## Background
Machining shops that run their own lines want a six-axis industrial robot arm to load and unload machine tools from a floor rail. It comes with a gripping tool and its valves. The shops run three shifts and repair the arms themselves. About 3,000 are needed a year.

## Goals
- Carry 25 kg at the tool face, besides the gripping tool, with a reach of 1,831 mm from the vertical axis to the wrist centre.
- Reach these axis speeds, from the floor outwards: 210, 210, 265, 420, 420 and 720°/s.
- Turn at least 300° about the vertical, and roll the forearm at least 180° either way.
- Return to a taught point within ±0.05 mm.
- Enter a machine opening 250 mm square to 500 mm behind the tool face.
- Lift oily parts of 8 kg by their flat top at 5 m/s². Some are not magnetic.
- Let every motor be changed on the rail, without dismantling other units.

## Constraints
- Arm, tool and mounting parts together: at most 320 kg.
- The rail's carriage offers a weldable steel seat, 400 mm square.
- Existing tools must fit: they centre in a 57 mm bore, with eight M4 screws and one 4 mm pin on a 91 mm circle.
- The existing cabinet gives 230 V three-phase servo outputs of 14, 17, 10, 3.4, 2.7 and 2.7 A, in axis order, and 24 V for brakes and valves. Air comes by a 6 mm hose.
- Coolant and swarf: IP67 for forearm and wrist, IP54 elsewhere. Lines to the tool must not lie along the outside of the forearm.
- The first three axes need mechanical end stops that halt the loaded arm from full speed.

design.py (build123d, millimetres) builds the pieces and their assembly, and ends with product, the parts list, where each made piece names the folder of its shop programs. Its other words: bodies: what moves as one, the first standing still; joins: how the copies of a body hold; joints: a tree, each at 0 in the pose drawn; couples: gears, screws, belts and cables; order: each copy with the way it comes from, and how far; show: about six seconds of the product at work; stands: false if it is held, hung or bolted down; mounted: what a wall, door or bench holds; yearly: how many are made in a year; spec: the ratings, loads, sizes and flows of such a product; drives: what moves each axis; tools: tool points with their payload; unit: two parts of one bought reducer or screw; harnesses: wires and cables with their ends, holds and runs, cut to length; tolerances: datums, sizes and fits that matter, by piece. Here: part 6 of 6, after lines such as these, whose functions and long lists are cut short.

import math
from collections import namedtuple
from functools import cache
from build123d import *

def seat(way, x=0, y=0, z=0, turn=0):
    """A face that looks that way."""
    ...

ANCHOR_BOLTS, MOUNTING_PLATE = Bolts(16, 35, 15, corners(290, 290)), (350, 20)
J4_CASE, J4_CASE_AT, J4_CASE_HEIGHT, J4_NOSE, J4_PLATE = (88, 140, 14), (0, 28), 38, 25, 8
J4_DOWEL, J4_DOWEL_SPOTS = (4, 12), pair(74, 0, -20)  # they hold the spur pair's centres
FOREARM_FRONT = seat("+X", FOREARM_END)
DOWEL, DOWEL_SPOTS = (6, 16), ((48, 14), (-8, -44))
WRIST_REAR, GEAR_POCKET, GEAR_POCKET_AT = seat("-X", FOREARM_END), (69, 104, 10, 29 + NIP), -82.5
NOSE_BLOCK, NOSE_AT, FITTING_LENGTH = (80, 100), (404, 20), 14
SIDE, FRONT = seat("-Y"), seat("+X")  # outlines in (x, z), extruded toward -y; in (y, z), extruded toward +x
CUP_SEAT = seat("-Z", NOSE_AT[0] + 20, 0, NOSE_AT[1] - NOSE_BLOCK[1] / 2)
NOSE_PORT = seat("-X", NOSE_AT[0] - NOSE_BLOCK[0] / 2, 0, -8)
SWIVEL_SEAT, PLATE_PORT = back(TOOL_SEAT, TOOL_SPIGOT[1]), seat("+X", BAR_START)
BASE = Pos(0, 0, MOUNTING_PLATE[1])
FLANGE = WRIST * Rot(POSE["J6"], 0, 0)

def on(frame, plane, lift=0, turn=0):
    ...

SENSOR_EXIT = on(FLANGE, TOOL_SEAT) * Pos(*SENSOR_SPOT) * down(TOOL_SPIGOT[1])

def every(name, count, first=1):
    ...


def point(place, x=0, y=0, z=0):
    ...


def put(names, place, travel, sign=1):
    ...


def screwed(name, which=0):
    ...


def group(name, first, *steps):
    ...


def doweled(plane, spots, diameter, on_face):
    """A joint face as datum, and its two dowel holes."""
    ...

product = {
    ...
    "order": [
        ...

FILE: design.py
        group("mounting plate", "Mounting plate-1", put(every("Base dowel", 2), BASE, 25)),
        put("@mounting plate", BASE, 20, -1),  # on site the finished arm is lowered onto the plate
        *[{"put": [f"Anchor {kind}-{k}"], "path": [[0, 0, 40], [math.copysign(200, x), 0, 0]]} for k, (x, _) in enumerate(ANCHOR_BOLTS.spots, 1) for kind in ("washer", "screw")],
        group("tool plate", "Tool plate-1", put("Rotary fitting-1", on(FLANGE, SWIVEL_SEAT), 12), put("Push fitting-2", on(FLANGE, PLATE_PORT), 12),
              put("Sensor grommet-1", SENSOR_EXIT, 12), put("Root block-1", on(FLANGE, FRONT), 10), screwed("Root screw")),
        put("@tool plate", on(FLANGE, FRONT), 12), screwed("Tool screw"), put(every("Bar dowel", 2), on(FLANGE, SIDE), 12), put(every("Bar dowel", 2, 5), on(FLANGE, SIDE), 12, -1),
        group("nose", "Nose block-1", put(every("Bar dowel", 2, 3), on(FLANGE, SIDE), 12), put(every("Bar dowel", 2, 7), on(FLANGE, SIDE), 12, -1),
              put("Push fitting-1", on(FLANGE, NOSE_PORT), 12), put("Suction cup-1", on(FLANGE, CUP_SEAT), 12)),
        group("near bar", "Tool bar-1", put("Ejector-1", on(FLANGE, SIDE), 10, -1), screwed("Ejector screw")),
        put("@near bar", on(FLANGE, SIDE), 70), put("@nose", on(FLANGE, SIDE), 20, -1), screwed("Bar screw"), put("Tool bar-2", on(FLANGE, SIDE), 25, -1), screwed("Bar screw", 1),
    ],
    "show": [
        {"move": {"J2": -22, "J3": 10, "J5": 12}, "seconds": 1},
        {"move": {"J1": -90, "J2": -10, "J3": -40, "J4": 60, "J5": 50, "J6": 90}, "seconds": 1.3},
        {"move": {"J1": -175, "J2": 25, "J3": -45, "J4": 0, "J5": 20, "J6": 0}, "seconds": 1.3},
        {"move": {"J1": -70, "J2": -15, "J3": -60, "J4": -90, "J5": 120, "J6": 180}, "seconds": 1.3},
        {"move": {"J1": 0, "J2": -22, "J3": 10, "J4": 0, "J5": 12, "J6": 0}, "seconds": 1.3},
        {"move": {"J2": 0, "J3": 0, "J5": 0}, "seconds": 1},
    ],
    "tolerances": {"J4 housing": doweled(Plane.XY.offset(J4_CASE_HEIGHT), J4_DOWEL_SPOTS, J4_DOWEL[0], (0, -38)), "J4 motor plate": doweled(seat("-Z", turn=180), J4_DOWEL_SPOTS, J4_DOWEL[0], (0, -38)),
                   "Forearm": doweled(FOREARM_FRONT, DOWEL_SPOTS, DOWEL[0], (45, 0)), "Wrist housing": doweled(WRIST_REAR, [(y, -z) for y, z in DOWEL_SPOTS], DOWEL[0], (45, 0))},
    "stands": False, "mounted": ["Mounting plate-1"],  # the plate is welded to the carriage of a floor rail
    "spec": {"grams": 250000 + 19000 + 5000,
             "flows": [{"of": "air", "bar": 0.8, "in": point(on(FLANGE, CUP_SEAT, 12)), "out": point(on(FLANGE, NOSE_PORT, FITTING_LENGTH - 2)), "bore": 3}]},  # a vacuum
}
